Warehouse and assembly workers who lift tools and parts to chest and shelf height tire in the shoulders long before the shift ends. They need a battery-powered suit, worn on the upper body, that helps both arms to lift and hold at the shoulder and elbow. Its load should reach the hips, not the collarbones. The wearer must still be able to reach sideways, free a forearm with one hand, and cut all drive torque with either hand without relying on software. After a stop the arms must sink slowly and stay movable.

The buyer is a start-up that wants its first suits on pilot users this year, and expects the design to change after that. A small workshop for light metal and plastic parts will build them. It has no budget for moulds or dies, and two fitters assemble with hand tools.

Use is indoors, over work clothes, with dust and sweat. Users already own 18 V, 3.0 Ah slide-on tool batteries (116 x 72 x 42 mm, T-rail 48 mm wide on a 40 mm neck), and the suit must take them.

| Need | Target or limit |
|---|---|
| Payload | 5 kg in each hand at arm's length, for seconds |
| Lasting help | at least 8 N m at each driven joint |
| Driven travel | shoulder 25° back to 140° forward; elbow 0 to 120° |
| Speed, empty hand | at least 90°/s |
| Mass with battery | at most 7 kg |
| Depth behind the lower back | at most 200 mm |
| Running time | 2 h at a mean 20 W |
| Waist girth | 800 to 1,050 mm |
| Shoulder to elbow | 280 to 310 mm |
| Wrist width | 50 to 70 mm |
| Volume | 50 suits a year |
| Cost to build | at most €9,000 |

# The design

**What 5 kg at arm's length asks**

1. *Size the shoulder for the longest arm.* I let the upper arm adjust from 270 to 320 mm. The load enters the suit at the wrist's cuff, up to 523 mm from the shoulder axis: 49 N x 0.523 m = 25.6 N m. About 1.1 kg of moving arm at roughly 0.3 m adds 3 N m, so the shoulder needs 29 N m. The elbow needs 49 N x 0.206 m = 10.1 N m, or about 10.5 with the cuff. The grip lies about 100 mm further out, which adds 5 N m at both joints: 34 N m at the shoulder and 15.5 at the elbow.

2. *Follow the load to the hips.* With both arms forward, the frame presses on the shoulder blades and pulls at the belt. I estimate 190 N of pull there and 70 N m in the spine, both still to be tested.

**Motors at the joints, not in the pack**

3. *Drive each joint directly.* Cables from a waist pack would lighten the arms. On a 40 mm radius pulley, though, 34 N m needs 850 N of cable pull. The sheath would push back with the same force through every free hinge between waist and arm, and stiffen them.

4. *Use one joint unit four times.* Its housings, bearing and motor are common, so each housing is made 200 times a year. Only the reducer's ratio, the stop ring and the driver's peak current differ.

5. *Use a strain-wave reducer.* The shoulder's motor gives 6.8 A x 0.0735 N m/A = 0.50 N m at its peak. At the elbow's 6.5 A it would lift 33 N m, 1 too few for a load in the grip. A planetary set would need two or three stages for 100 to 1. A size 14 strain-wave set does it inside a 50 mm ring.

| Joint | Needs, load in the grip | Motor through gear, 70% efficient | Reducer peak |
|---|---|---|---|
| Shoulder, 100:1 | 34 N m | 35 N m | 36 N m |
| Elbow, 80:1 | 15.5 N m | 26 N m | 30 N m |

The reducers are rated at 10 N m, which sets the lasting help. The wearer carries the rest.

6. *Carry tilt in one bearing.* A 49 N push sideways at the cuff tilts the output by 26 N m. One 50 x 66 x 8 crossed-roller bearing round the reducer takes this without a second bearing along the axis: it puts 2 x 26 / 0.058 = 0.9 kN on the rollers, and such bearings are rated at several.

7. *Measure torque in the structure.* A 4 mm arm of 7075 holds each unit, with strain gauges along both edges. Two dowels 28 mm apart take the peak as a couple: 35 / 0.028 = 1.25 kN.

**Letting the shoulder move**

8. *Use bought cable carrier as skeleton and cable duct.* Spine and shoulders need 22 links a suit. Without moulds I would have to print them, in nylon less than half as strong as a glass-filled moulding, or mill them; at an assumed €50 each, milled links would take €1,100 of the €9,000. Bought links also enclose the cables. The spine has nine pins and each shoulder chain five, every pin bending 19° one way from straight.

9. *Stop the spine in its links.* Floors butt and covers hook, 35 mm apart: 70 / 0.035 = 2.0 kN. The price is that the spine cannot round forward, so the wearer bends from the hips.

10. *Add a side-swing pin.* It turns through 80°. I estimate up to 42 N m across it. Its bushes sit 38 mm apart, so each carries 1.1 kN, or 14 MPa on 8 x 10 mm. The swing block that holds them is milled from 6061. Printed in nylon, it would run near its fatigue limit in full lifts, and if it broke, the arm and its load would drop. 6061 bears about 95 MPa in fatigue where I hold nylon to 20, and adds 0.3 kg a suit. The fork that holds the pin is still printed, and carries the same 42 N m. Its cheeks stand 58.5 mm apart, so one pulls with 42 / 0.0585 = 720 N, 10.3 mm outside the screws. That puts 7.4 N m on an 8 mm plate with 23 mm left between its holes, or about 30 MPa. The fork must be milled from 6061 too, which adds about 0.1 kg a suit.

11. *Join the chains with two sheets.* A 6061 yoke and a 7075 front plate, each 2 mm thick, stand 40 mm apart on the chain ends. The front plate's narrow neck is the reason for its harder alloy.

**Upper arm, cuff and harness**

12. *Make the shoulder carrier of 7075.* A sideways 49 N gives 20.6 N m at the root of its length slots. The section there is 39.4 x 4 mm, so the stress is about 196 MPa against a yield of roughly 500. Printed nylon held to 20 MPa would have to be 12.5 mm thick. Pushed to and fro, though, 7075 bears only about 160 MPa, and less at holes. The radial arm fares worse: 49 N x 0.573 m = 28 N m on the 31.2 mm left beside its dome screws, or about 340 MPa. The upper arm's 4 mm link, of 6061, takes 49 N x 0.345 m = 16.9 N m on the 39 mm left beside its outer screws, or about 160 MPa where it bears 95. All three plates must be thicker.

13. *Leave the forearm cuff open on top.* One pull opens its hook-and-loop strap; the muscle sensor's elastic band must be opened too before the arm is free. Foam 20 mm thick adapts it to different wrists.

14. *Keep the pack flat.* The boards stand parallel to the back, and the battery lies on the lid.

**Stopping without locking the wearer**

15. *Fit no holding brake.* A brake would freeze a raised arm. Instead, a resistor across the motor's phases slows it whenever the drive is off. The stop button on the right chest strap opens the drive rail through two contacts and removes the drivers' permit line, all in hardware.

**Bought parts and cables**

- Bought: chain links, motors, reducers, bearings, battery, fan, switches, plugs, gauges and muscle sensors.
- One power and one bus cable serve each joint. Their noses differ, so they cannot be swapped.
- Cables lie in waves inside the shoulder chains, which gives slack for movement. The elbow's pair crosses the shoulder on its axis.

**Making 50 suits a year**

- Box, cuff, brackets and driver cases: PA12, powder printed. Hollow parts need openings for the powder.
- Yoke, front plate and joint covers: laser cut and bent, so each keeps one thickness.
- Carriers, links and radial arms: flat laser blanks, drilled in jigs.
- Housings, flanges and hubs: turned, because their seats must share an axis, then milled.
- Elbow block, swing blocks and cable collar: milled. The swing blocks' bush seats are reamed in line.
- Belt, pads and straps: laser cut and sewn. The filter mat is only cut.
- Domes: resin printed. Light rings: turned from acrylic tube. Circuit boards: placed and reflowed.

**Assembly and service**

1. Put the stop ring on the gear housing before the output bearing, which traps it.
2. Fit the output flange, reducer, rotor and motor housing. Dowels allow one clocking only.
3. Add the lit dome and radial arm, bolt on the swing or elbow block, then add the driver board, which covers some of those bolts. Plug the board from above, then close its case.
4. Build the spine on the waist mount, then front plate, shoulder chains and yoke.
5. Fit the control box, run silicone round the plugs in its roof, and fit the harness.
6. Pin the shoulder units into their forks, bolt on the lower arms, and slide in the battery.

For service, the joint cover and the case lift off the driver board. At the shoulder the swing pin must come out first, because it blocks one of the cover's screws. That pin and four plugs release a whole arm, once the elbow's cables are drawn out of their collar. Four screws free the air hood, whose filter mat pulls off its posts.

**Check against the brief**

| Target | Verdict |
|---|---|
| 5 kg a hand | To be tested: at the longest arm, 5 kg held in the grip asks about 34 N m of the shoulder drive, which gives 6.8 x 0.0735 x 100 x 0.7 = 35 N m. The 70% is assumed and only 1 N m is to spare, so the torque must be measured at the arm, and winding and battery tested at 6.8 A. The chains are still to be tested at 70 N m on their stops and 42 N m of twist |
| Lasting 8 N m | To be tested for heat; rated 10 N m |
| Travel | Met: shoulder 30° back to 163° forward (25 and 140 asked), elbow 0 to 140° (120 asked) |
| Speed | To be tested: an assumed 2,000 rpm gives 120 and 150°/s at 18 V; at 15 V the shoulder falls just below 100, too near the 90 asked |
| Mass 7 kg | To be tested: 5.8 kg budgeted, 6.6 kg by adding up the pieces. Milled swing forks add 0.1 kg to both, which leaves 0.3 kg for the cables and the parts on the boards, too little to be sure; to be weighed. The thicker plates take more of it, so other pieces must get lighter |
| Depth 200 mm | Met: about 170 mm to the battery's back |
| 2 h | Met at the stated draw: 54 Wh / 20 W = 2.7 h |
| Waist girth | To be tested on small waists, where the belt's ends overlap and the flap runs onto a side strap; laid out for 780 to 1,070 mm |
| Shoulder to elbow | Met: 270 to 320 mm (280 to 310 asked) |
| Wrists | To be tested; foam meant for 45 to 75 mm |
| Frees with one hand | To be tested |
| Stop with either hand | To be tested; the circuit needs no software |
| Reach sideways | To be tested; the swing pin gives 80° |
| Users' battery | To be tested; the rail follows the sizes given |
| 50 a year | To be tested in the first batch |
| Load to the hips | To be tested on wearers; the spine leads it to the belt |
| Dust and sweat | To be tested; a 5 mm mat behind the hood's louvres filters the control box's air. The box's roof has no lamp holes, because the fan would suck unfiltered air there too. For the same reason the 0.6 mm gaps round the roof's plugs are sealed with silicone. The boards must be tested for heat with a dusty mat. Against sweat they need a coating, which isn't in the model |
| Slow sinking after a stop | Missed on paper, and to be tested; I expect about 70°/s under rated load, and more with the full 5 kg, so a level arm is down in 1.3 s or less. The braking must be made stronger and sized for the full 5 kg, once a test shows how far the motor's own windings can slow that load; that makes the arm stiffer to move by hand, but must not lock it, so the force it takes must be measured too |
| €9,000 | Not costed. Bought chains, one shared joint unit and mould-free parts serve it, but the parts list must be priced before release |

One weak spot I don't accept: the printed swing fork runs above the 20 MPa I hold nylon to in full lifts, and if it breaks, the arm and its load drop. It must be milled from 6061.

A weak spot that stays open: nothing drives or locks the shoulder chains, so the wearer steadies them. Their pins lean 24° forward, so a load also pulls the chains round. That pull must be worked out for 5 kg, and the pins given friction or a lock if it is too much for the wearer.

The model that follows doesn't have the stronger braking, the milled swing forks or the thicker plates yet. All three hold up its release, and so does the open sum on the chains.

design.py (build123d, millimetres) builds the pieces and their assembly, and ends with product, the parts list, where each made piece names the folder of its shop programs. Its other words: bodies: what moves as one, the first standing still; joins: how the copies of a body hold; joints: a tree, each at 0 in the pose drawn; stops: copies that meet at the end of a range; couples: gears, screws, belts and cables; cables: drawn only; order: each copy with the way it comes from, and how far; show: about six seconds of the product at work; stands: false if it is held, hung or bolted down; mounted: what a wall, door or bench holds; slings: cloth or cord fast to two bodies; yearly: how many are made in a year; spec: the ratings, loads, sizes and flows of such a product; drives: what moves each axis; tools: tool points with their payload. Part 1 of 5:

FILE: design.py
"""Powered arm-assist suit: four lit joint discs, carried on cable-carrier chains, a yoke and a textile harness."""

import math
from bisect import bisect
from functools import cache
from itertools import accumulate

from build123d import *


# ---------------------------------------------------------------- fasteners
CLEAR = {2.2: 2.5, 2.5: 2.9, 2.9: 3.3, 3: 3.4, 4: 4.5, 5: 5.5}  # clearance holes
PITCH = {2.5: 0.45, 3: 0.5, 4: 0.7, 5: 0.8, 6: 1, 10: 0.75, 16: 1}
PILOT = {2.2: 1.8, 2.9: 2.3}  # for tapping screws in nylon
HEAD = {2.5: 4.7, 3: 5.7, 4: 7.6, 6: 10.5}  # ISO 7380
SINK = 2.24  # ISO 10642: head across, in diameters
PCB = 1.6

# ---------------------------------------------------------------- cable-carrier chain (x along it, y the pins, z the cover side)
CHAIN_PITCH, CHAIN_W, CHAIN_H = 32, 65, 40
CHEEK, CHEEK_GAP, CHAIN_PIN = 2.5, 0.2, 16
CHEEK_HORN = 7.5  # the cheeks stop this far from the neighbour's pivot
CHEEK_NOSE = 9.5  # the inner cheeks end this far past their pin
CHAIN_FORWARD, CHAIN_BACK = 0, 19  # degrees a pivot: the floors butt when the chain is straight, the covers when it is bent back
CHAIN_LID, CHAIN_ROOM, BAR_WALL = 1.6, 21, 1.3  # a shoulder link's cover and floor are tubes, which hold its side walls against the shoulder's torque
BAR_CORES = ([(1, 11.8), (13.5, 11.8), (13.5, 14.5), (7, 15), (-0.5, 16.6)], [(1.3, -18.4), (8, -18.4), (13.5, -14.5), (13.5, -11.8), (1.3, -11.8)])  # drawn to both sides, with the pins' slides
SPINE_COVER, HOOK_X, HOOK_DEPTH, HOOK_L, HOOK_PLAY = 3.4, -6, 1.8, 3.5, 0.2  # the spine's covers hook into each other as its floors butt, 35 apart, and spare the pins
HOOK_LIP, HOOK_ROOT, FLOOR_RIB = 4, (8, 19), (12, 14, 4)
YOKE_END_L, FAR_END_L, END_WALL, END_BAR = 40, 45, 5, 12
ROOT_L, ROOT_RIB, ROOT_WEB, ROOT_SCREW_Y = 52, 10, 2.5, 25  # a shoulder chain's root takes all of a wing's screws, and its web joins yoke and front plate in shear
ROOT_WINDOW, ROOT_TIE_Y, ROOT_TIE_D = (30, CHAIN_ROOM, 5), 20, 4  # the looms pass through the web, and are tied to it
END_SCREW_Y, FRONT_SCREW_Y, FLOOR_SCREW_Y, YOKE_END_SCREW, FAR_END_SCREWS = 11, 17, 19, 23, (20, 37)  # threaded steel sockets in cover and floor
END_SIDE_SCREW, END_RECESS, END_RECESS_DEPTH = (-33, 8), [(-38, -17), (-24, -17), (-24, -8), (-29, -3), (-29, 3), (-38, 3)], 2
TIE_SLOTS, TIE_SLOT_X, TIE_SLOT_PITCH, TIE_SLOT = 4, 35, 12, (3, 6)  # for cable ties, in the far end's cover
SPINE_LINKS, SHOULDER_LINKS = 8, 4

# ---------------------------------------------------------------- pose, degrees
SPINE_FOOT, SPINE_LEAN = (0, 0, 232), 6
CHAIN_POSE = {-1: (7, 7, 8, 8, 16), 1: (14, 14, 13, 0, 0)}
SWING_POSE = {-1: 5, 1: 10}
SHOULDER_POSE = 246  # from the radial arm to the upper arm
ELBOW_POSE = 30
SHOULDER_RANGE, ELBOW_RANGE, SWING_RANGE, SWIVEL_RANGE = (-30, 163), (0, 140), (-64, 16), 12

# ---------------------------------------------------------------- yoke (x across, y up, z to the back; sizes on the chains' middle plane)
YOKE_T, YOKE_BEND_R, BEND_K = 2, 6, 0.38
FRONT_BEND_R, WIDE_BEND_K = 8, 0.5  # the front plate's narrow neck takes the arms' torque: it is of the hard alloy, and bent wide
FRONT_WINDOW, FRONT_WINDOW_U, TAB_WINDOW_D, TAB_WINDOW_Y = (28, 24, 10), 39, 18, 31  # it is lightened above and below the neck
YOKE_WAIST, YOKE_LEAN = 63, 18
WING_ROOT, WING_SWEEP, WING_U, WING_PIVOT = 32, 35, 83, 65
YOKE_EDGE, YOKE_TOP, YOKE_POST = 15, 117, 47  # edge and second row of screws from an end link's pivot
YOKE_NECK, FRONT_EDGE = 8, 39  # the front plate's wings rise straight from the neck, and end this far from the pivot
BUTTON_U, BUTTON_HOLE, BUTTON_TRAVEL, STOP_TRAVEL = 101, 16.2, 2.6, 4.2
HANGER_W, HANGER_T, HANGER_RISE, HANGER_TOP, HANGER_SLOPE, HANGER_R = 10, 2, 31, 48, 50, 2
HUB_W, HUB_L, HUB_U, HUB_POST = 58, 58, 33, 30  # hub board
HUB_HOLES = ((-17, -22), (17, -22), (0, 24))
HUB_PLUGS = ((-20, -10), (-20, 8), (20, -10), (20, 8), (0, -10))  # lamp, right arm, button, left arm, trunk
HUB_ARM_PLUG, HUB_TRUNK_PLUG, HUB_BUTTON_PLUG, HUB_LAMP_PLUG = (16, 12, 20), (18, 9.6, 22), (5.7, 9.8, 22), (7.5, 6, 10)  # Micro-Fit, Mini-Fit Jr, Mini-Universal Mate-N-Lok and JST XH: only the two arms' plugs are alike
HUB_PEG, HUB_PEG_D = 6.5, 3.2  # the button's connector has a polarising peg
PAD_BOLTS = ((-13, 74), (13, 74))
STRUT_W, STRUT_L, WING_STRUT_U, WAIST_STRUT_X = 8, 12, 55, 14  # struts in the bends, where the arms' torque presses the two plates together

# ---------------------------------------------------------------- joint unit (z outward, x along the radial arm)
DISC_R, DOME_BASE, CROWN, SHELL = 57.5, 35, 54, 1.6
SPIGOT_D, OUTPUT_PCD, OUTPUT_START, OUTPUT_FACE, FLANGE_R = 40, 60, 30, 3, 38.5
CLOCK_DOWEL, OUTPUT_DOWEL, OUTPUT_DOWEL_L = 3, (29, 0), 8  # one dowel in the output's face and one in the housings' seam clock the stops to the limbs
BEARING_D, BEARING_OD, BEARING_B, BEARING_Z = 50, 66, 8, 11
BEARING_TOP = BEARING_Z + BEARING_B
CLAMP_PCD, CLAMP_T, INNER_CLAMP_T, CLAMP_THREAD = 71.5, 2, 1.5, 7.5
CLAMP_NIP = 0.2  # both seats are this much shorter than the bearing, whose rings may be 0.12 under size
DOWEL_ANGLE, RING_DOWEL, LUG_W, LUG_FILLET, STOP_R, STOP_WALL = 70, 3, 6, 3.5, 40, 1.5
STOP_SWEEP = {"Shoulder": 198, "Elbow": 144}  # the lug's free way between the ends of the stop ring's wall: 2 or 3 degrees past each end of the range
CUP_Z, CUP_ROOM, CUP_PD, CUP_BOSS, CUP_PILOT, CUP_PCD, CUP_BOSS_T = 6, 38, 35.56, 23, 11, 17, 3  # strain-wave cup set, size 14, high-torque type
SPLINE_D, SPLINE_W, SPLINE_PCD, SPLINE_HOLES, SPLINE_Z = 50, 6, 44, 8, CUP_Z + 17.5  # its mounting distance
WAVE_HUB, WAVE_BORE, WAVE_TOP, SET_SCREW_Z, SHAFT_FLAT = 14.6, 6, 33.5, 31.4, 2.75
FLANGE_FLOOR, FLANGE_ROOM, CUP_RELIEF = CUP_Z + 1.5, 52, 1.5
SPIGOT_GROOVE_R, SPIGOT_GROOVE_W = 15.5, 6
HUB_COLLAR, SHIELD_WALL, SHIELD_GAP, SHIELD_TOP = 29, 0.8, 0.2, 34.1  # the grease shield runs close round the rotor hub's collar
SEAM_Z, HOUSING_R, BOLT_PCD, RIM_SCALLOP_R = 27.5, 33, 58, 32.2
STATOR_D, STATOR_BORE, STACK, STACK_Z, WINDING, ROTOR_BORE, AIR_GAP = 50, 35, 8, 36.5, 4, 26, 0.6
MOTOR_ROOF, LEDGE_Z, LEDGE_R = 51.5, 52, 35
SCALLOP_R, SCALLOP_W, SCALLOP_ARC, SCALLOP_Z = 31.5, 10, 16, 51
FLUTE_R, FLUTE_W, FLUTE_Z, FLUTES = 39, 8, 6, [(-20, 20), (40, 60), (100, 140), (160, 200), (220, 260), (300, 320)]
POCKET_R, POCKET_W, POCKET_ARC, POCKET_Z, POCKET_ANGLES = 33.5, 12, 11, 7.5, range(60, 360, 60)  # between the output's screws
SEAM_DOWEL, SEAM_HOLE, SEAM_DOWEL_ANGLE, SEAM_DOWEL_Z, DOWEL_LAND, LIGHTENING_D = (2, 6), (2.1, 3.5), 21.5, 24, 8, 3
SEAM_VENT = 1.6  # the seam's dowel stands on the step of this hole, and the motor housing shuts it in
ROTOR_BEARING, ROTOR_BEARING_Z, BEARING_SEAT = (10, 19, 5), 38, 9.51  # 6800, bonded in a seat H7
AXLE_HEAD, AXLE_KEY, AXLE_TOP, AXLE_THREAD, AXLE_NUT = 12.8, 5, 57, 53.5, (13, 2.5)  # a hexagon key holds the axle while its nut is tightened
ROD_D, ROD_HOLE, ROD_WAY, ROD_Z, ROD_TOP = 2, 2.02, 2.4, 1, 58.2
MAGNET_D, MAGNET_T, MAGNET_SEAT = 6, 2.5, 6.05  # a solid disc on the rod's end, 1.1 under the angle sensor
HOLDER_D, HOLDER_STEM, HOLDER_FOOT, HOLDER_Z, HOLDER_TOP, HOLDER_LEAD_IN = 8, 4, 54, 57.5, 60, 0.4  # its stem turns inside the hollow axle
HUB_FLOOR, CLIP_GROOVE, FLAT_Z, AXLE_HOLE, DOWEL_HOLE, PILOT_PLAY, RIM_Z = 35.8, (5, 0.75), (29.5, 33), 10.02, 3.02, 0.02, 21.5
DOWEL_AT, LEAD_X, LEAD_SLOT, AXLE_LEAD_IN, KEY_PLAY = ((8, -14), (8, 14)), 21, (13, 6), 0.4, 0.04
DOWEL_SEAT, RING_DOWEL_SEAT = 2.98, 2.99  # press fits for dowels 3 m6; the lighter one lies in the thin wall round the bearing
DOWEL_SLOT = 3.6  # the radial arm's second dowel lies in a slot that points at the first: its flanks take the torque, its length the error of pitch
BOLT_SINK, ROOF_POCKET_D, ROOF_POCKET_PCD, ROOF_POCKET_Z = (6.2, 2), 13, 34, 53
RING_R, RING_Z = 45, 49.5
LIGHT_Z, LIGHT_T, LIGHT_IN, LIGHT_OUT, LIGHT_SCREW_R = 42, 0.8, 36, 51.5, 48
DOME_SCREWS, LIGHT_PLUG_X, LIGHT_LEAD_X, LIGHT_LEAD_D, LEAD_WALL = ((50, -11), (50, 11)), 45, 39, 4.4, 0.9
LIGHT_LEAD_HOLE = LIGHT_LEAD_D + 2 * LEAD_WALL + 0.4
ARM_W, ARM_T, ARM_NOSE, ARM_END, EAR_R, ARM_BORE, NOSE_WINDOW = 38, 4, -21, 94.8, 4.5, 21, (13, 32)
SOCKET_BACK, SOCKET_BAY, LEAD_WINDOW_X = 86, 12.4, 77
LEAD_WAY_X, LEAD_WAY_W = 71, 9  # room behind the socket for its leads, which rise to the driver board; shoulders beside it hold the socket
GAUGE, GAUGE_AT = (9, 5, 0.2), ((41, -14), (41, 14))  # strain gauges along both edges of the radial arm read the joint's torque
ARM_TOP = CROWN + ARM_T
CASE_TOP, CASE_END, CASE_WALL, CASE_BROW, CASE_PANEL = 73.5, 95, 1.2, -11, (28, 30, 0.3)
DRIVER_Z, DRIVER_X, DRIVER_W, DRIVER_WINDOW, DRIVER_NOTCH = ARM_TOP + 5, (-9, 82), 33, (7, 16), (8.5, 14)
DRIVER_HOLES, DRIVER_SCREW = [(31, 0), (77.5, -11.5), (77.5, 11.5)], [(14, -12.5)]  # the board's own screw holds it while it is plugged
MOTOR_SOCKET, POWER_SOCKET, BUS_SOCKET, SOCKET_MOUTH = (39.5, -9), (67.5, -3.9), (68.5, 5.2), (4.7, 3.2)  # on top of the driver board; middle to mouth of the large and the small ones
HALL_SOCKET, GAUGE_SOCKET, MUSCLE_SOCKET, LIGHT_SOCKET = ((-4, y) for y in (10.6, 1.7, -5.7, -12.1))
BRIDGE_X, BRIDGE, HEAT_PAD = 54, (15.9, 11, 3.5), (14, 9)  # HSOP-36, slug up
COVER_W, COVER_T, COVER_START, COVER_DROP = 40, 1, 23, 49
COVER_ARCH_W, COVER_ARCH_Z = 26, 48  # the flange stands on two legs, astride the swing block's neck
COVER_SCREWS, COVER_FOOT_SCREWS = [(-13.5, 64), (13.5, 64)], [(-16, 30), (16, 30)]
PLUG_Z, PLUG_W, PLUG_L, BOOT_D, BOOT_L, SOCKET_W = (63, 51.5), 10, 12, 8.5, 24, 9
PLUG_NOSES, PLUG_KEY, PLUG_DEPTH = ((7, 4.4), (5.6, 5.6)), (1.6, 0.8), 7  # power and bus: neither nose enters the other's way, and a rib lets each in one way round only
BLOCK_X, BLOCK_BOLTS = 62, [(x, y) for x in (68, 87) for y in (-13, 13)]
SWING_POCKET, SWING_THREAD, BAY_RELIEF = (30, 12, 41), 10, (3, 1.3)  # the swing block is milled: hollow toward the disc, and relieved at the corners of the socket's bay
BLOCK_WALL, BLOCK_END_WALL, BLOCK_DECK, BLOCK_CORNER, BLOCK_THREAD, BLOCK_WINDOW, BLOCK_SIDE_HOLE, BAY_CORNER = 1.8, 4, 5, 5.5, 8, 18, (85, 26), 3  # the elbow block is a milled box, open toward the disc

OUTPUT_FLANGE = [(0, 0), (SPIGOT_D / 2 - 0.01, 0, 0.5), (SPIGOT_D / 2 - 0.01, OUTPUT_FACE), (FLANGE_R, OUTPUT_FACE, 0.4), (FLANGE_R, BEARING_TOP - CLAMP_NIP, 0.3),
                 (BEARING_OD / 2, BEARING_TOP - CLAMP_NIP, 0.4), (BEARING_OD / 2, BEARING_Z), (BEARING_OD / 2 - 2, BEARING_Z), (BEARING_OD / 2 - 2, BEARING_Z - 2),
                 (FLANGE_ROOM / 2, BEARING_Z - 2), (FLANGE_ROOM / 2, FLANGE_FLOOR), (0, FLANGE_FLOOR)]
GEAR_HOUSING = [(CUP_ROOM / 2, BEARING_Z + CLAMP_NIP), (BEARING_D / 2, BEARING_Z + CLAMP_NIP, 0.4), (BEARING_D / 2, BEARING_TOP), (27, BEARING_TOP), (27, RIM_Z),
                (HOUSING_R - 0.5, RIM_Z, 0.3), (HOUSING_R - 0.5, SPLINE_Z), (STOP_R, SPLINE_Z), (STOP_R, SEAM_Z), (SPLINE_D / 2 + 0.01, SEAM_Z, 0.4),
                (SPLINE_D / 2 + 0.01, SPLINE_Z), (CUP_ROOM / 2, SPLINE_Z, 0.4)]
STOP_RING = [(BEARING_OD / 2 - 2, BEARING_TOP), (STOP_R, BEARING_TOP), (STOP_R, SEAM_Z), (STOP_R - STOP_WALL, SEAM_Z), (STOP_R - STOP_WALL, BEARING_TOP + CLAMP_T),
             (BEARING_OD / 2 - 2, BEARING_TOP + CLAMP_T)]
MOTOR_HOUSING = [(STATOR_D / 2 + 0.015, SEAM_Z, 0.4), (HOUSING_R, SEAM_Z, 0.3), (HOUSING_R, SCALLOP_Z), (LEDGE_R, SCALLOP_Z), (LEDGE_R, LEDGE_Z), (HOUSING_R, LEDGE_Z),
                 (HOUSING_R, CROWN, 0.3), (AXLE_HOLE / 2, CROWN), (AXLE_HOLE / 2, MOTOR_ROOF, AXLE_LEAD_IN), (24.3, MOTOR_ROOF), (24.3, STACK_Z + STACK), (STATOR_D / 2 + 0.015, STACK_Z + STACK)]
ROTOR_HUB = [(ROD_WAY / 2, 21.5), (WAVE_BORE / 2 - 0.005, 21.5, 0.3), (WAVE_BORE / 2 - 0.005, SPLINE_Z - CLIP_GROOVE[1]), (CLIP_GROOVE[0] / 2, SPLINE_Z - CLIP_GROOVE[1]),
             (CLIP_GROOVE[0] / 2, SPLINE_Z), (WAVE_BORE / 2 - 0.005, SPLINE_Z), (WAVE_BORE / 2 - 0.005, WAVE_TOP), (HUB_COLLAR / 2, WAVE_TOP), (HUB_COLLAR / 2, STACK_Z - 2), (ROTOR_BORE / 2 - 0.015, STACK_Z - 2), (ROTOR_BORE / 2 - 0.015, 48, 0.4), (BEARING_SEAT, 48, 0.3),
             (BEARING_SEAT, ROTOR_BEARING_Z), (8.5, ROTOR_BEARING_Z), (8.5, HUB_FLOOR), (ROD_WAY / 2, HUB_FLOOR)]
ROTOR_AXLE = [(AXLE_KEY / 2, 36.5), (AXLE_HEAD / 2, 36.5, 0.3), (AXLE_HEAD / 2, ROTOR_BEARING_Z), (5, ROTOR_BEARING_Z), (5, AXLE_TOP, 0.6), (AXLE_KEY / 2, AXLE_TOP)]
BEARING_SPACER = [(5.05, 48), (AXLE_HEAD / 2, 48), (AXLE_HEAD / 2, MOTOR_ROOF), (5.05, MOTOR_ROOF)]
MAGNET_HOLDER = [(ROD_HOLE / 2, HOLDER_FOOT, HOLDER_LEAD_IN), (HOLDER_STEM / 2, HOLDER_FOOT, 0.2), (HOLDER_STEM / 2, HOLDER_Z), (HOLDER_D / 2, HOLDER_Z), (HOLDER_D / 2, HOLDER_TOP),
                 (MAGNET_SEAT / 2, HOLDER_TOP, HOLDER_LEAD_IN), (MAGNET_SEAT / 2, ROD_TOP), (ROD_HOLE / 2, ROD_TOP)]
LIGHT_RING = [(HOUSING_R + 0.1, LEDGE_Z), (RING_R - 2, LEDGE_Z), (RING_R - 2, RING_Z), (RING_R, RING_Z, 0.3), (RING_R, CROWN, 1), (HOUSING_R + 0.1, CROWN)]

# ---------------------------------------------------------------- side swing
SWING_X, SWING_Y, SWING_Z = 114, 24, 29  # the pin, in the shoulder unit's coordinates
SWING_AT = (33, -44)  # and in the end link's
BARREL_R, BARREL_L, FORK_GAP, FORK_W, FORK_T = 15, 46, 49.04, 68, 8
GUSSET_Z, NECK_FILLET, LEG_SLOT = (14.2, 48), 8, 5
BUSH_PRESS = 0.06  # the bushes' seats are reamed in line, 10 H7
BARREL_ACCESS = 6  # the cover's screw behind the barrel is driven through it, before the pin goes in
SWING_PIN_D, SWING_BUSH_D, SWING_LUG, SHIM_T = 8, 10, (5, 11), 0.5  # shims of 0.2 to 0.8 are chosen to fill the fork
PIN_R, PIN_HEAD, PIN_FLATS, PIN_M, PIN_TIP = SWING_PIN_D / 2 - 0.03, (13, 3), 10, 6, FORK_W + 11  # its nut sets the swing's friction
SWING_WASHER_T, DISC_SPRING_H = 1.6, 0.78
SWING_PIN = [(0, -PIN_HEAD[1]), (PIN_HEAD[0] / 2, -PIN_HEAD[1], 0.5), (PIN_HEAD[0] / 2, 0), (PIN_R, 0), (PIN_R, FORK_W - 2, 0.6), (PIN_M / 2, FORK_W - 2),
             (PIN_M / 2, PIN_TIP, 0.6), (0, PIN_TIP)]

# ---------------------------------------------------------------- upper arm (x from the shoulder axis down the arm)
UPPER_ARM, UPPER_ARM_RANGE = 280, (270, 320)
LINK_W, LINK_T, LINK_START = 48, 4, 76
LINK_TOP = OUTPUT_FACE + LINK_T
LINK_SCREWS = [(x, y) for x in (112, 138) for y in (-13, 13)]
LINK_HOLE_D, LINK_HOLES = 3, [(x, k * y) for x, y in ((100, 6), (125, 20)) for k in (-1, 1)]
CARRIER_R, CARRIER_T, CARRIER_NECK, CARRIER_END, SHROUD_SCREW_R, DRUM_FOOT = 35, 4, 82, 185, 44.5, 49
CARRIER_EAR, CARRIER_BITE, CARRIER_FORK = 4.5, (33, 8), (164, 11)  # it is lightened only behind the axis and at its tip, where nothing bends it
SHROUD_WALL, DRUM_WALL = 1.2, 1.6
NUT_PLATE, NUT_PLATE_T, NUT_PLATE_BORE = 36, 5, 27
COLLAR_X, COLLAR_W, COLLAR_R, COLLAR_BORE, COLLAR_RISE, COLLAR_SCREW_Y, COLLAR_THREAD = 78, 13, 15, 25, 20, 6, 5.5
COLLAR_FOOT, COLLAR_EDGE = 19, 2
SADDLE_X, SADDLE = 125, (26, 16, 11)

# ---------------------------------------------------------------- forearm (x along it, y to its underside)
ELBOW_CLOCK = sum(ELBOW_RANGE) / 2  # turns the output flange, so that the lug's free way is centred on the elbow's range
PAD_AT, PAD_T, PAD_R, SWIVEL_D = (13, 68, -52), 14, 32, 30
PAD_SKIN, PAD_RIM = 3.5, 4  # the wing's hollow runs on round the swivel's bore
SWIVEL_KEY_R, SWIVEL_KEY_W, SWIVEL_KEY_ARC, SWIVEL_KEY_H = 21.5, 6, 10, 3.5  # a key on the pad's tip runs in a slot of the cuff, and ends its swivel
# the bracket's wing, in rows: z, from x, to x, y of the two outer tips, outer crown, thickness at the two tips, inner crown; it is hollow
WING_ROWS = [(30, -46, 46, 32, 32, 56.3, 7, 7, 30), (19, -47, 48, 33, 34, 58.5, 9, 9, 33), (8, -43, 53, 39, 48, 65, 13, 12, 39), (-3, -34, 56, 51, 66, 74, 18, 14, 48),
             (-14, -25, 53, 68, 78, 80, 20, 17, 58), (-25, -21, 47, 80.5, 81.2, 81.8, 17, 17, 64.5)]
WING_WALL, WING_VENTS = 2.2, ((-19, -9),)
# the cuff, in rows: x, radius, the underside's height above the swivel's face
CUFF_OUT = [(-22, 51, -7), (35, 52, -1), (100, 51.8, 4.5), (178, 51.6, 15.6)]
CUFF_IN = [(-23, 50, -12), (28, 50, -10.5), (50, 50, -5), (100, 50, 2.9), (130, 50, 6.1), (155, 50, 9.7), (178, 50, 14), (222, 50, 14)]
CUFF_RIM = [(-22, -15), (20, -26), (70, -28), (120, -27), (150, -31), (172, -40)]  # x and z of the side walls' edge
CUFF_RING, CUFF_BOSS, CUFF_SEAT = (178, 222), 28, -12
CUFF_R, CUFF_AXIS, CUFF_LIP = CUFF_OUT[-1][1], CUFF_OUT[-1][2] - CUFF_OUT[-1][1], CUFF_RIM[-1][1]
LINER_T, LINER_ARC, STRAP_PAD_ARC = 20, 180, 100  # foam in the trough and under the strap grips wrists of 45 to 75
CAP_R, CAP_H, CAP_DIMPLE, CAP_PEGS, CAP_PEG = 31, 10, 4, ((0, -11.5), (0, 11.5)), (5, 3)
CAP_NUT, CAP_NUT_L, CAP_THREAD, CUFF_WASHER = (8, 17, 1.8), 25, 21, (18, 1.6)  # sleeve, head, head's thickness; the screw clamps its washer on the sleeve's end, steel on steel
BAND_SPAN, BAND_T, HOOK_T, HOOK_ARC, STRAP_LAP, TAB_AT, TAB_LEAN, TAB_L = (181, 219), 1.5, 0.8, 55, 36, 40, 35, 42  # the strap across the trough
MUSCLE_X, MUSCLE_SENSOR, SENSOR_BAND_R, SENSOR_BAND_T, BAND_SADDLE = 72, (35, 22, 4), 44, 1, 22  # an elastic band round the forearm's belly presses the sensor on the skin
TOOL_X = 190

# ---------------------------------------------------------------- control box (origin: middle of the lid's top edge; x to the back)
BOX_AT, BOX_TILT = (87, 0, 133), 10
BOX_D, BOX_W, BOX_H, BOX_WALL, BOX_R, LID_T = 72, 134, 135, 1.4, 6, 2.5
LID_SCREWS = [(y, z) for y in (-61, 61) for z in (-6, -129)]
LID_PANELS = [(-64, 64, -55, -33), (-29, 39, -132, -55), (-64, -43, -122, -55)]  # thinner, on the inside
LID_RIBS = [(-65.1, 65.1, -33.6, -32), (-65.1, 44, -90.8, -89.2), (-22, -20.4, -133.1, -32), (24, 25.6, -133.1, -32)]
MOUNT_SCREWS = [(y, z) for y in (-25, 25) for z in (-14, -50)]
BOARD_W, BOARD_H, BOARD_AT, BOARD_STEP = 100, 76, (-63, -4, -84), 25
CONTROLLER_W, CONTROLLER_T = 70, 1  # it leaves the power board's fuse and plugs free
BOARD_HOLES, END_HOLES = ([(x, y) for x in xs for y in (-33, 33)] for xs in ((-45, CONTROLLER_W - 55), (45,)))
TOP_PLATE, TOP_PLATE_T = (-67, -23, -50, 60), 2
TOP_SCREWS = [(x, y) for x in (-62, -28) for y in (-45, 55)]
FAN_AT, FAN_S, FAN_T, FAN_P, FAN_BORE, FAN_DROP = (-45, -19), 40, 10, 32, 37.4, 8.6  # the fan hangs on a collar, so that its air gets past its hub to the vent
VENT_D = 25
VENT_RING = [(VENT_D / 2 - 1.5, 0), (VENT_D / 2 - 0.05, 0, 0.3), (VENT_D / 2 - 0.05, TOP_PLATE_T), (VENT_D / 2 + 1.5, TOP_PLATE_T), (VENT_D / 2 + 1.5, TOP_PLATE_T + 2, 0.6), (VENT_D / 2 - 1.5, TOP_PLATE_T + 2, 0.4)]
TRUNK_AT, TRUNK_PLUG, SERVICE_AT, SERVICE_PLUG, STOP_PLUG_AT, STOP_PLUG = (-42, 16), (9.6, 18, 32), (-58, 16), (6.5, 13, 9), (-46, 42), (6, 10, 10)
PANEL_PLAY, EAR_W, EAR_L, EAR_BARB, PANEL_TAIL = 0.6, 4, 3, 0.5, 8  # the trunk's is a Mini-Fit Jr 2 x 4: cut-out 10.8 x 19.2, with notches for its ears, in the box's wall alone
PANEL_PLUGS = ((TRUNK_AT, TRUNK_PLUG), (SERVICE_AT, SERVICE_PLUG), (STOP_PLUG_AT, STOP_PLUG))
HOOD, HOOD_X, HOOD_Z, HOOD_WALL = 22, (-72, -6), (-7, -135), 1.2
LOUVRES, LOUVRE_PITCH, LOUVRE_W, LOUVRE_AT, LOUVRE_L, LOUVRE_RIB = 7, 6, 4, (-40, -88), 78, 1.5
HOOD_POST, FILTER = 8.4, (52, 90, 5)  # the filter mat covers the louvres from inside
HOOD_SCREWS = [(x, z) for x in (-55, -25) for z in (-62, -114)]
WINDOW_AT, WINDOW, WINDOW_T = (-5, -17), (84, 14), 1
BATTERY, BATTERY_Y, BATTERY_Z, BATTERY_SEAM = (35, 116, 72), 2, -90, 5
SHOE_H, SHOE_W, SHOE_Y, SHOE_FLOOR, RAIL_Y, RAIL_HEAD, RAIL_NECK = 9, 66, (-48, 58), 2.7, (-44, 46), 48, 40
SHOE_FLARE, SHOE_LEAD_IN, LATCH_BARB, LATCH_PLAY = 2, 6, 1, 0.5
SHOE_SCREWS = [(y, BATTERY_Z + z) for y in (-36, 46) for z in (-28.5, 28.5)]
CONTACT_SCREWS = [(50.5, BATTERY_Z + z) for z in (-14, 14)]

# ---------------------------------------------------------------- waist mount and harness
MOUNT_W, MOUNT_FACE, MOUNT_CHEEK, MOUNT_DECK, FOOT_WASHER = 62, -35.5, 4.5, 6, (12, 1)
BELT_BOLTS = [(y, z) for y in (-24, 24) for z in (117, 167)]
BELT_T, LUMBAR_T, PAD_CLOTH, STRAP_T, WEB_T, TAPE_T, TAPE_W = 1.5, 2.5, 2.5, 2.5, 1.5, 0.8, 10
CLOTH_HOLE, BELT_BOSS, PAD_BOSS, CUSHION_T = 9.4, 9, 8.5, 5  # the screws clamp bosses that reach through the cloth; cushions keep their heads off the wearer
BELT_X = MOUNT_FACE - LUMBAR_T - BELT_T / 2
BELT_FLAT, BELT_R, BELT_SIDE, BELT_FRONT = 50, 109, 39, 42
# edges of a cloth: distance along it, one edge, the other edge
BELT_EDGES = [(0, 104, 237), (60, 105, 237), (110, 117, 237), (170, 142, 242), (230, 152, 253), (290, 159, 272), (340, 174, 287), (400, 184, 290), (470, 186, 290)]
LUMBAR_EDGES = [(0, 103, 250), (50, 104, 248), (85, 110, 239), (105, 119, 228), (120, 131, 215)]
TENSION_W, TENSION_RISE = 45, [(0, 112), (60, 126), (130, 164), (200, 180), (240, 184)]
PAD_FOOT, PAD_LEGS = 237, [(52,), (712, SPINE_LEAN + YOKE_LEAN), (97,)]
PAD_EDGES = [(0, 80), (30, 72), (70, 64), (160, 60), (260, 60), (350, 62), (410, 66), (447, 62)]
STRAP_ROOT, STRAP_SPREAD = (30, 376), 30  # across and along the back pad; degrees outward
STRAP_SHOULDER, STRAP_CHEST_R, STRAP_DROP = (115, 113), 200, 85
STRAP_EDGES = [(0, -20, 22), (80, -18, 32), (130, -38, 20), (185, -57, 4), (240, -60, 0), (310, -44, 16), (400, 4, 60), (500, 66, 112)]
PATCH_AT, PATCH_T, PATCH_ARC = 96, 1, 21  # leather, between the strap's bindings
LADDER_AT, LADDER = 68, (22, 20, 2.4)  # a ladder lock on a webbing tab, behind the patch
FRONT_W, FRONT_LAP, FRONT_R, FRONT_TAIL, FRONT_BUCKLE_Z, ANCHOR_FOOT = 25, 38, 30, 52, 312, 243
FLAP_LAP, FLAP_EDGES = 160, (196, 241)  # the flap's hook face grips the belt's loop face anywhere: it sets waists of 780 to 1070
STAY_AT, STAY_W, STAY_T, TRIM_W = 300, 14, 1, 7
STIFFENER, STIFFENER_T, STIFFENER_Z, PAD_SEAT_S = (70, 100), 3, 158, (45, 26)  # the pad's spacer stands between the front plate's bends
BACK_PLATE, BACK_PLATE_T, BACK_CORNER, BACKBONE_GAP, BACK_CUSHION_T = (124, 88), 1.5, 20, 36, 10  # spreads the arms' reaction over both sides of the backbone
STIFFENER_VENT, BACK_VENT_D, BACK_VENTS = 44, 19, [(x, y) for x in (-45, 45) for y in (-25, 0, 25)]
STIFFENER_SLOT, STIFFENER_SLOT_Y = (44, 20), 30  # a second vent, above the screws
POD_D, POD_H, POD_WALL, POD_SCREW_R, POD_ABOVE = 32, 26, 1.5, 13.5, 59  # the stop button sits on the right strap's chest, where either hand finds it

UP = (Align.CENTER, Align.CENTER, Align.MIN)
CUT = Mode.SUBTRACT
LEFT, RIGHT = -1, 1
TO_X = Plane((0, 0, 0), (0, 1, 0), (1, 0, 0)).location  # local z along x, local x and y along y and z
TO_Y = Rot(-90, 0, 0)
FROM_LEFT = Plane((0, 0, 0), (1, 0, 0), (0, -1, 0)).location  # local z to the left, local x and y along x and z
FLIP = Rot(180, 0, 0)


def sin(a):
    return math.sin(math.radians(a))


def cos(a):
    return math.cos(math.radians(a))


def tan(a):
    return math.tan(math.radians(a))


def ring_of(pcd, count=6, start=0):
    return [(pcd / 2 * cos(start + 360 * k / count), pcd / 2 * sin(start + 360 * k / count)) for k in range(count)]


def point(frame, *p):
    return (frame * Pos(*p)).position


def heading(frame, *d):
    return (point(frame, *d) - frame.position).normalized()


RING_DOWELS = [(CLAMP_PCD / 2 * cos(a), CLAMP_PCD / 2 * sin(a)) for a in (-DOWEL_ANGLE, DOWEL_ANGLE)]
SPLINE_SCREWS = ring_of(SPLINE_PCD, SPLINE_HOLES)
OUTER_CLAMP_SCREWS = ring_of(CLAMP_PCD, 6, 30)
OUTPUT_SCREWS = ring_of(OUTPUT_PCD, 6, OUTPUT_START)
SCALLOPS = [(a - SCALLOP_ARC, a + SCALLOP_ARC - DOWEL_LAND * (a == 0)) for a in range(0, 360, 60)]
ROOF_POCKETS = ring_of(ROOF_POCKET_PCD, 7, 360 * 2 / 7)[:4]
SEAM_DOWEL_AT = ring_of(BOLT_PCD, 1, SEAM_DOWEL_ANGLE)
LIGHTENING_HOLES = [p for k, p in enumerate(ring_of(SPLINE_PCD, 3 * SPLINE_HOLES)) if k % 3]
HOUSING_BOLTS = ring_of(BOLT_PCD, 6, 30)
ARM_BOLTS = [p for p in HOUSING_BOLTS if p[0] > -1]
SUNK_BOLTS = [p for p in HOUSING_BOLTS if p[0] < -1]
LIGHT_SCREWS = ring_of(2 * LIGHT_SCREW_R, 3, 60)
SHROUD_SCREWS = ring_of(2 * SHROUD_SCREW_R, 3, 60)
FAN_SCREWS = [(FAN_AT[0] + x * FAN_P / 2, FAN_AT[1] + y * FAN_P / 2) for x in (-1, 1) for y in (-1, 1)]
COLLAR_SCREWS = [(COLLAR_X + COLLAR_W / 2, y) for y in (-COLLAR_SCREW_Y, COLLAR_SCREW_Y)]
SADDLE_SCREWS = [(SADDLE_X + x, 0) for x in (-7, 7)]
LINK_BOLTS = [(UPPER_ARM - x, y) for x, y in BLOCK_BOLTS]

SPINE = Location(SPINE_FOOT, (0, -SPINE_LEAN, 0))
YOKE = SPINE * Pos(0, 0, SPINE_LINKS * CHAIN_PITCH) * TO_X
YOKE_UPPER = YOKE * Pos(0, YOKE_WAIST, 0) * Rot(-YOKE_LEAN, 0, 0)
BOX = Location(BOX_AT, (0, BOX_TILT, 0))


# ================================================================ features
def broken(profile):
    """The corners of a turned profile, with a chamfer at each that has a third size."""
    out = []
    for k, p in enumerate(profile):
        if len(p) == 2:
            out.append(p)
            continue
        for q in (profile[k - 1], profile[(k + 1) % len(profile)]):
            f = p[2] / math.dist(p[:2], q[:2])
            out.append((p[0] + (q[0] - p[0]) * f, p[1] + (q[1] - p[1]) * f))
    return out


def outline(corners, plane=Plane.XY):
    with BuildSketch(plane) as sketch:
        with BuildLine():
            Polyline(*broken(corners), close=True)
        make_face()
    return sketch.sketch


def turn(profile):
    revolve(outline(profile, Plane.XZ), Axis.Z)


def post(d, z0, z1, at=((0, 0),), mode=Mode.ADD):
    with Locations(*[(x, y, z0) for x, y in at]):
        Cylinder(d / 2, z1 - z0, align=UP, mode=mode)


def bore(d, z0, z1, at=((0, 0),)):
    post(d, z0, z1, at, CUT)


def slab(x0, x1, y0, y1, z0, z1, mode=Mode.ADD):
    with Locations(((x0 + x1) / 2, (y0 + y1) / 2, (z0 + z1) / 2)):
        Box(abs(x1 - x0), abs(y1 - y0), abs(z1 - z0), mode=mode)


def sink(m, z, at=((0, 0),)):
    """Countersinks for ISO 10642 screws, in a face at z that looks down."""
    with Locations(*[(x, y, z) for x, y in at]):
        Cone(SINK * m / 2, m / 2, (SINK - 1) * m / 2, align=UP, mode=CUT)


def allowance(angle, radius, thickness):
    return math.radians(abs(angle)) * (radius + (WIDE_BEND_K if radius > 3 * thickness else BEND_K) * thickness)


def fold(blank, thickness, bends):
    """Folds a blank that lies on z = 0. A bend is (start, end, angle, radius): what lies left of its line goes up by the angle."""
    sheet = Solid.extrude(blank.faces()[0], (0, 0, thickness))
    for start, end, angle, radius in reversed(bends):
        along = (Vector(*end) - Vector(*start)).normalized()
        left, width = Vector(0, 0, 1).cross(along), allowance(angle, radius, thickness)
        root = Vector(*start) - left * (width / 2)
        hinge = Axis(root + Vector(0, 0, thickness + radius if angle > 0 else -radius), along)
        cuts = [Plane(root + left * (width * k / 2), z_dir=left) for k in range(3)]
        rims = [sheet.split(cut, Keep.BOTTOM).faces().filter_by(cut).sort_by(Axis(root, left))[-1] for cut in cuts]
        if abs(rims[0].area - rims[2].area) < 1e-3:
            knee = Solid.revolve(rims[0], abs(angle), Axis(hinge.position, along * math.copysign(1, angle)))
        else:
            knee = Solid.make_loft([rim.translate(left * (-width * k / 2)).rotate(hinge, angle * k / 2).outer_wire() for k, rim in enumerate(rims)])
        sheet = sheet.split(cuts[0], Keep.BOTTOM).fuse(knee, sheet.split(cuts[2], Keep.TOP).translate(left * -width).rotate(hinge, angle), tol=1e-4).solid()
    return sheet


def leg_length(leg):
    return leg[0] if len(leg) == 1 else leg[0] * math.radians(abs(leg[1]))


def course_length(legs):
    return sum(map(leg_length, legs))


def course(legs, s):
    """The place at s along legs that start along +x in the XY plane: (length,) runs straight, (radius, angle) turns left."""
    here = Location()
    for k, leg in enumerate(legs):
        run = s if k == len(legs) - 1 else min(s, leg_length(leg))
        if len(leg) == 1:
            here *= Pos(run, 0, 0)
        else:
            r = math.copysign(*leg)
            here *= Pos(0, r, 0) * Rot(0, 0, math.degrees(run / r)) * Pos(0, -r, 0)
        s -= run
        if s <= 0:
            break
    return here


def smooth(rows, s):
    """The rows' other columns at s, on curves that pass through them without overshoot."""
    k = min(max(bisect([r[0] for r in rows], s) - 1, 0), len(rows) - 2)
    h = rows[k + 1][0] - rows[k][0]
    t, out = (s - rows[k][0]) / h, []
    for i in range(1, len(rows[0])):
        rates = [(b[i] - a[i]) / (b[0] - a[0]) for a, b in zip(rows, rows[1:])]
        slopes = [rates[0], *(2 * p * q / (p + q) if p * q > 0 else 0 for p, q in zip(rates, rates[1:])), rates[-1]]
        out.append((1 + 2 * t) * (1 - t) ** 2 * rows[k][i] + t * (1 - t) ** 2 * h * slopes[k] + t * t * (3 - 2 * t) * rows[k + 1][i] + t * t * (t - 1) * h * slopes[k + 1])
    return out


def stations(start, end, step):
    count = max(round((end - start) / step), 3)
    return [start + (end - start) * k / count for k in range(count + 1)]


def skin(rims):
    """A solid through polygons at even steps, each corner on a spline of its own."""
    seams = [Edge.make_spline(list(run), parameters=list(range(len(rims)))) for run in zip(*rims)]
    sides = [Face.make_surface_from_curves(a, b) for a, b in zip(seams, seams[1:] + seams[:1])]
    return Solid(Shell([*sides, *[Face(Wire.make_polygon(rim)) for rim in (rims[0], rims[-1])]])).fix()


def cloth(legs, thickness, edges, step=8):
    """A cloth laid along its legs; edges(s) gives its two edges along z."""
    rims = []
    for s in stations(0, course_length(legs), step):
        (a, b), t, here = edges(s), thickness / 2, course(legs, s)
        rims.append([point(here, 0, y, z) for y, z in ((-t, a), (t, a), (t, b), (-t, b))])
    return skin(rims)


def tape(legs, thickness, edges, which, start, end):
    """Binding tape folded over one edge (0 or 1) of a cloth."""
    rims, way, t = [], 2 * which - 1, thickness / 2 + 0.02
    fold_line = [(t, -TAPE_W), (t + TAPE_T, -TAPE_W), (t + TAPE_T, 0.4), (t / 2, 1.6), (-t / 2, 1.6), (-t - TAPE_T, 0.4), (-t - TAPE_T, -TAPE_W), (-t, -TAPE_W), (-t, 0.02), (t, 0.02)]
    for s in stations(start, end, 14):
        here, edge = course(legs, s), edges(s)[which]
        rims.append([point(here, 0, y, edge + way * z) for y, z in fold_line])
    return skin(rims)


# ================================================================ standard parts
@cache
def make_screw(kind, d, length):
    tip = 0.12 * d
    with BuildPart() as screw:
        if kind == "ISO7380":
            r, top = HEAD[d] / 2, 0.55 * d
            turn([(0, -length), (d / 2, -length, tip), (d / 2, 0), (r, 0), (r, 0.15 * top), (0.9 * r, 0.42 * top), (0.68 * r, 0.78 * top), (0.42 * r, top), (0, top)])
        elif kind == "ISO4762":
            r, top = 0.75 * d + 0.5, d
            turn([(0, -length), (d / 2, -length, tip), (d / 2, 0), (r, 0), (r, top, 0.1 * d), (0, top)])
        elif kind == "ISO10642":
            r, top = SINK * d / 2, 0
            turn([(0, -length), (d / 2, -length, tip), (d / 2, d / 2 - r), (r, 0), (0, 0)])
        elif kind == "ISO4026":
            top = 0
            turn([(0, -length), (d / 2, -length, tip), (d / 2, 0), (0, 0)])
        else:
            r, top = 0.95 * d, 0.83 * d
            turn([(0, -length), (0.1 * d, -length), (d / 2, 0.8 * d - length), (d / 2, 0), (r, 0), (r, 0.58 * top), (0.65 * r, top), (0, top)])
        with BuildSketch(Plane.XY.offset(top)):
            RegularPolygon((0.25 if kind == "ISO4026" else 0.31) * d, 6, major_radius=False)
        extrude(amount=-0.35 * d, mode=CUT)
    return screw.part


def make_sleeve(bore_d, outer, z0, z1):
    with BuildPart() as sleeve:
        post(outer, z0, z1)
        bore(bore_d, z0, z1)
    return sleeve.part


def make_hexagon(thread, flats, height, depth=None):
    """A nut, or with depth a standoff that is tapped from both ends."""
    with BuildPart() as nut:
        with BuildSketch():
            RegularPolygon(flats / 2, 6, major_radius=False)
        extrude(amount=height)
        bore(thread, 0, depth or height)
        if depth:
            bore(thread, height - depth, height)
    return nut.part


def make_lock_nut():
    with BuildPart() as nut:
        add(make_hexagon(6, 10, 5.2))
        turn([(3, 5.2), (4.7, 5.2), (4.7, 7, 0.7), (3, 7)])
    return nut.part


def make_disc_spring():
    """As fitted: pressed from 1 to 0.78 high."""
    with BuildPart() as disc:
        turn([(6.25, 0), (6.25, 0.7), (3.1, DISC_SPRING_H), (3.1, DISC_SPRING_H - 0.7)])
    return disc.part


def make_dowel(d, length):
    with BuildPart() as dowel:
        turn([(0, 0), (d / 2, 0, 0.3), (d / 2, length, 0.3), (0, length)])
    return dowel.part


def make_e_clip(groove, outer, thickness):
    with BuildPart() as clip:
        post(outer, 0, thickness)
        bore(groove, 0, thickness)
        slab(0, outer, -0.41 * groove, 0.41 * groove, 0, thickness, CUT)
    return clip.part


def make_clinch_nut():
    with BuildPart() as nut:
        turn([(2, -0.9), (2.7, -0.9), (2.7, 0), (3.95, 0), (3.95, 2), (2, 2)])
    return nut.part


def make_flanged_bush():
    r = (SWING_BUSH_D + BUSH_PRESS) / 2
    with BuildPart() as bush:
        turn([(4, -9), (r, -9, 0.5), (r, 0), (7.5, 0), (7.5, 1), (4, 1, 0.3)])
    return bush.part


def make_bearing_ring(inner, outer, z, width):
    with BuildPart() as ring:
        turn([(inner / 2, z, 0.3), (outer / 2, z, 0.3), (outer / 2, z + width, 0.3), (inner / 2, z + width, 0.3)])
    return ring.part

# ================================================================ chain (bought)
def cheeks(layer, pivot, x0, x1, neighbour=None):
    """Both side plates of the outer (0) or inner (1) layer: round about their pivot, or tapered to a blunt nose in the inner layer, and hollowed for the neighbour's."""
    r = CHAIN_H / 2
    with BuildPart() as plates:
        with BuildSketch(Plane.XZ.offset(CHAIN_W / 2 - layer * (CHEEK + CHEEK_GAP))):
            with Locations(((x0 + x1) / 2, 0)):
                Rectangle(x1 - x0, CHAIN_H)
            with Locations((pivot, 0)):
                Circle(r)
            if neighbour is not None:
                with Locations((neighbour, 0)):
                    Circle(r + 0.3, mode=CUT)
            if layer:
                Polygon((x1, -r), (x1, r), (-1, r), (-CHEEK_NOSE, 4), (-CHEEK_NOSE, -4), (-1, -r), align=None, mode=Mode.INTERSECT)
        extrude(amount=-CHEEK)
        with Locations(Pos(pivot, -CHAIN_W / 2, 0) * TO_Y):
            if layer:
                post(CHAIN_PIN, 0.3, CHEEK + 1)
                bore(CHAIN_PIN - 5, 0, 2 * CHEEK + CHEEK_GAP - 1.2)
            else:
                bore(CHAIN_PIN + 0.2, 0, CHEEK)
        with BuildSketch(Plane.XZ.offset(CHAIN_W / 2 - layer * (CHEEK + CHEEK_GAP))):  # moulded recesses
            for middle in (180,) if layer else (-90, 0, 90):
                half = 55 if layer else 22
                SlotArc(Edge.make_circle(14.5, start_angle=middle - half, end_angle=middle + half).translate((pivot, 0)), 5)
        extrude(amount=-1.2, mode=CUT)
        mirror(about=Plane.XZ)
    return plates.part


def chain_walls(x0, x1, *pivots):
    """The full-thickness side walls between the cheeks."""
    with BuildPart() as walls:
        with BuildSketch(Plane.XZ.offset(CHAIN_W / 2)):
            with Locations(((x0 + x1) / 2, 0)):
                Rectangle(x1 - x0, CHAIN_H)
            with Locations(*[(x, 0) for x in pivots]):
                Circle(CHAIN_H / 2 + 0.3, mode=CUT)
        extrude(amount=-2 * CHEEK - CHEEK_GAP)
        mirror(about=Plane.XZ)
    return walls.part


CHAIN_INSIDE = CHAIN_W / 2 - 2 * CHEEK - CHEEK_GAP
COVER_FROM, COVER_PAST, BAR_END, BAR_TOE = 8.2, 1, 22.6, 14.8  # the crossbars end clear of the neighbour's inner cheeks


def chain_lids(cover, floor, fast_to):
    """The plates of cover and floor over their spans; up to fast_to they are one with the side walls."""
    r, free = CHAIN_H / 2, CHAIN_INSIDE - 0.3
    for (start, end), z0, z1 in ((cover, r - CHAIN_LID, r), (floor, -r, CHAIN_LID - r)):
        slab(start, end, -free, free, z0, z1)
        slab(start, fast_to, -CHAIN_INSIDE, CHAIN_INSIDE, z0, z1)


def chain_bars():
    """The sections of both crossbars; the cover's has a curved lip that slides under the neighbour's cover."""
    r, room, lip = CHAIN_H / 2, CHAIN_ROOM / 2, CHAIN_H / 2 - CHAIN_LID - 0.4
    arc = lambda a: (lip * sin(a), lip * cos(a))
    with BuildSketch(Plane.XZ) as bars:
        with BuildLine():
            ThreePointArc(arc(-8), arc(10), arc(27))
            Polyline(arc(27), (COVER_FROM, r), (BAR_TOE, r), (BAR_TOE, room), (0, room), arc(-8))
        make_face()
        Polygon((0, -r), (BAR_TOE, -r), (BAR_TOE, -room), (0, -room), align=None)
    return bars.sketch


def chain_crossbars():
    """Each tube is open through both side walls; the two cores meet at a web in its middle."""
    extrude(chain_bars(), CHAIN_INSIDE, both=True)
    for core in BAR_CORES:
        for y in (-1, 1):
            extrude(outline([(*p, 0.8) for p in core], Plane.XZ.offset(-y * BAR_WALL / 2)), CHAIN_W / 2, dir=(0, y, 0), mode=CUT)


def cover_marks(x):
    """Latch slots, latch windows and ejector marks of a cover."""
    r = CHAIN_H / 2
    for y in (-1, 1):
        slab(x - 5, x + 5, y * 29.5, y * 31.3, r - 1.2, r, CUT)
        slab(x - 3.5, x + 3.5, y * (CHAIN_W / 2 - 1), y * CHAIN_W / 2, r - 8, r - 3, CUT)
    bore(2.5, r - 0.5, r, [(x + 5, -16), (x + 5, 16)])


def spine_crossbars():
    """A thick cover, whose lip reaches under the neighbour's and ends in a hook; and a rib on the floor."""
    r, under = CHAIN_H / 2, CHAIN_H / 2 - SPINE_COVER
    tip, groove = under - HOOK_PLAY, under - HOOK_DEPTH - HOOK_PLAY
    extrude(outline([(HOOK_X - HOOK_L, tip, 1), (HOOK_X, tip), (HOOK_X, groove), (COVER_FROM, groove, 1.5), (COVER_FROM, r), (BAR_END, r), (BAR_END, under), (HOOK_ROOT[1], under),
                     (HOOK_ROOT[0], groove - HOOK_LIP), (HOOK_X - HOOK_L, groove - HOOK_LIP, 3)], Plane.XZ), CHAIN_INSIDE, both=True)
    slab(*FLOOR_RIB[:2], -CHAIN_INSIDE, CHAIN_INSIDE, -r, FLOOR_RIB[2] - r)


def spine_hook(start, pivot):
    """The free end of a spine link's cover, with the bead that the neighbour's hook catches."""
    r, under, x = CHAIN_H / 2, CHAIN_H / 2 - SPINE_COVER, pivot + HOOK_X
    extrude(outline([(start, r), (pivot + COVER_PAST, r), (pivot + COVER_PAST, r - CHAIN_LID), (x + HOOK_L - 1, under - HOOK_DEPTH), (x, under - HOOK_DEPTH), (x, under), (start, under)], Plane.XZ),
            CHAIN_INSIDE - 0.3, both=True)


def make_chain_link(spine=False):
    p = CHAIN_PITCH
    with BuildPart() as link:
        add([cheeks(1, 0, 0, p - CHEEK_NOSE - 1.5, p if spine else None), cheeks(0, p, CHEEK_HORN, p, 0), chain_walls(CHEEK_HORN, p - CHEEK_HORN, 0, p)])
        chain_lids((COVER_FROM, p + COVER_PAST), (0, p), BAR_END)
        if spine:
            spine_crossbars()
            spine_hook(BAR_END, p)
        else:
            chain_crossbars()
        cover_marks(p / 2)
    return link.part


def make_spine_link():
    return make_chain_link(spine=True)


YOKE_SCREWS, FRONT_SCREWS = ([(-YOKE_END_SCREW, k * y) for k in (-1, 1)] for y in (END_SCREW_Y, FRONT_SCREW_Y))
YOKE_POSTS, ROOT_SCREWS = ([(-YOKE_POST, k * y) for k in (-1, 1)] for y in (END_SCREW_Y, ROOT_SCREW_Y))


def root_bracket():
    """A web across the link, a thin-walled mouth before it, and ribs between the two for the second row of sockets."""
    r, side, x = CHAIN_H / 2, CHAIN_W / 2, -YOKE_END_SCREW - END_BAR / 2
    slab(-ROOT_L, -YOKE_END_L, -side, side, -r, r)
    slab(-ROOT_L, -YOKE_END_L, CHEEK - side, side - CHEEK, CHAIN_LID - r, r - CHAIN_LID, CUT)
    with BuildSketch(Plane.YZ.offset(x)) as web:
        Rectangle(2 * CHAIN_INSIDE, CHAIN_H)
        RectangleRounded(*ROOT_WINDOW, mode=CUT)
        with Locations((-ROOT_TIE_Y, 0), (ROOT_TIE_Y, 0)):
            Circle(ROOT_TIE_D / 2, mode=CUT)
    extrude(web.sketch, ROOT_WEB)
    for z, d, sockets in ((r - END_WALL, 3, YOKE_POSTS), (-r, 4, ROOT_SCREWS)):
        for _, y in sockets:
            slab(-ROOT_L, x, y - ROOT_RIB / 2, y + ROOT_RIB / 2, z, z + END_WALL)
        bore(d, z, z + END_WALL, sockets)


def make_chain_yoke_end(spine=False):
    r = CHAIN_H / 2
    with BuildPart() as link:
        add([cheeks(0, 0, -YOKE_END_L, 0), chain_walls(-YOKE_END_L, -CHEEK_HORN, 0)])
        chain_lids((-YOKE_END_L, COVER_PAST), (-YOKE_END_L, 0), BAR_END - CHAIN_PITCH)
        for z in (-1, 1) if spine else (1,):
            slab(-YOKE_END_SCREW - END_BAR / 2, -YOKE_END_SCREW + END_BAR / 2, -CHAIN_INSIDE, CHAIN_INSIDE, z * r, z * (r - END_WALL))
        if spine:
            spine_hook(-YOKE_END_SCREW, 0)
            bore(4, -r, 0, FRONT_SCREWS)
        else:
            root_bracket()
        cover_marks(-YOKE_END_SCREW - 1)
        for y in (-1, 1):  # a stepped recess in each side
            extrude(outline(END_RECESS, Plane.XZ.offset(y * CHAIN_W / 2)), END_RECESS_DEPTH, dir=(0, y, 0), mode=CUT)
        bore(4, 0, r, YOKE_SCREWS)
        with Locations(Pos(END_SIDE_SCREW[0], 0, END_SIDE_SCREW[1]) * TO_Y):
            bore(3, -CHAIN_W / 2, CHAIN_W / 2)
    return link.part


def make_spine_head():
    return make_chain_yoke_end(spine=True)


FAR_END_HOLES = [(x, y) for x in FAR_END_SCREWS for y in (-FLOOR_SCREW_Y, FLOOR_SCREW_Y)]


def make_chain_far_end(spine=False):
    r = CHAIN_H / 2
    with BuildPart() as link:
        add([cheeks(1, 0, 0, FAR_END_L), chain_walls(CHEEK_HORN, FAR_END_L, 0)])
        chain_lids((COVER_FROM, FAR_END_L), (0, FAR_END_L), FAR_END_L)
        if spine:
            spine_crossbars()
        else:
            chain_crossbars()
        for k in (-1, 1):
            slab(FAR_END_SCREWS[0] - 6, FAR_END_SCREWS[1] + 5, k * (FLOOR_SCREW_Y - 6), k * CHAIN_INSIDE, -r, END_WALL - r)
            slab(BAR_END + 2, FAR_END_L - 2, k * CHAIN_INSIDE, k * (CHAIN_INSIDE + CHEEK), 2 * END_WALL - r, r - 2 * CHAIN_LID, CUT)  # cored
        bore(4, -r, 0, FAR_END_HOLES)
        with Locations((TIE_SLOT_X, 0, r)), GridLocations(0, TIE_SLOT_PITCH, 1, TIE_SLOTS):
            Box(*TIE_SLOT, 2 * CHAIN_LID, mode=CUT)
    return link.part


def make_spine_foot():
    return make_chain_far_end(spine=True)


# ================================================================ yoke
def yoke_layout(inside, radius):
    """For a plate whose hollow side lies at that height: flat y of the waist bend and of u = 0, flat x of the wing bend and of the wing's root."""
    gain = lambda a: (inside - radius) * tan(a / 2) + allowance(a, radius, YOKE_T) / 2
    return YOKE_WAIST + gain(YOKE_LEAN), YOKE_WAIST + 2 * gain(YOKE_LEAN), WING_ROOT + gain(WING_SWEEP), WING_ROOT + 2 * gain(WING_SWEEP)


def yoke_bends(inside, radius, tab):
    waist, u, wing, _ = yoke_layout(inside, radius)
    return [((-tab, waist), (tab, waist), -YOKE_LEAN, radius), ((wing, u + YOKE_TOP), (wing, u + YOKE_NECK), -WING_SWEEP, radius),
            ((-wing, u + YOKE_NECK), (-wing, u + YOKE_TOP), -WING_SWEEP, radius)]
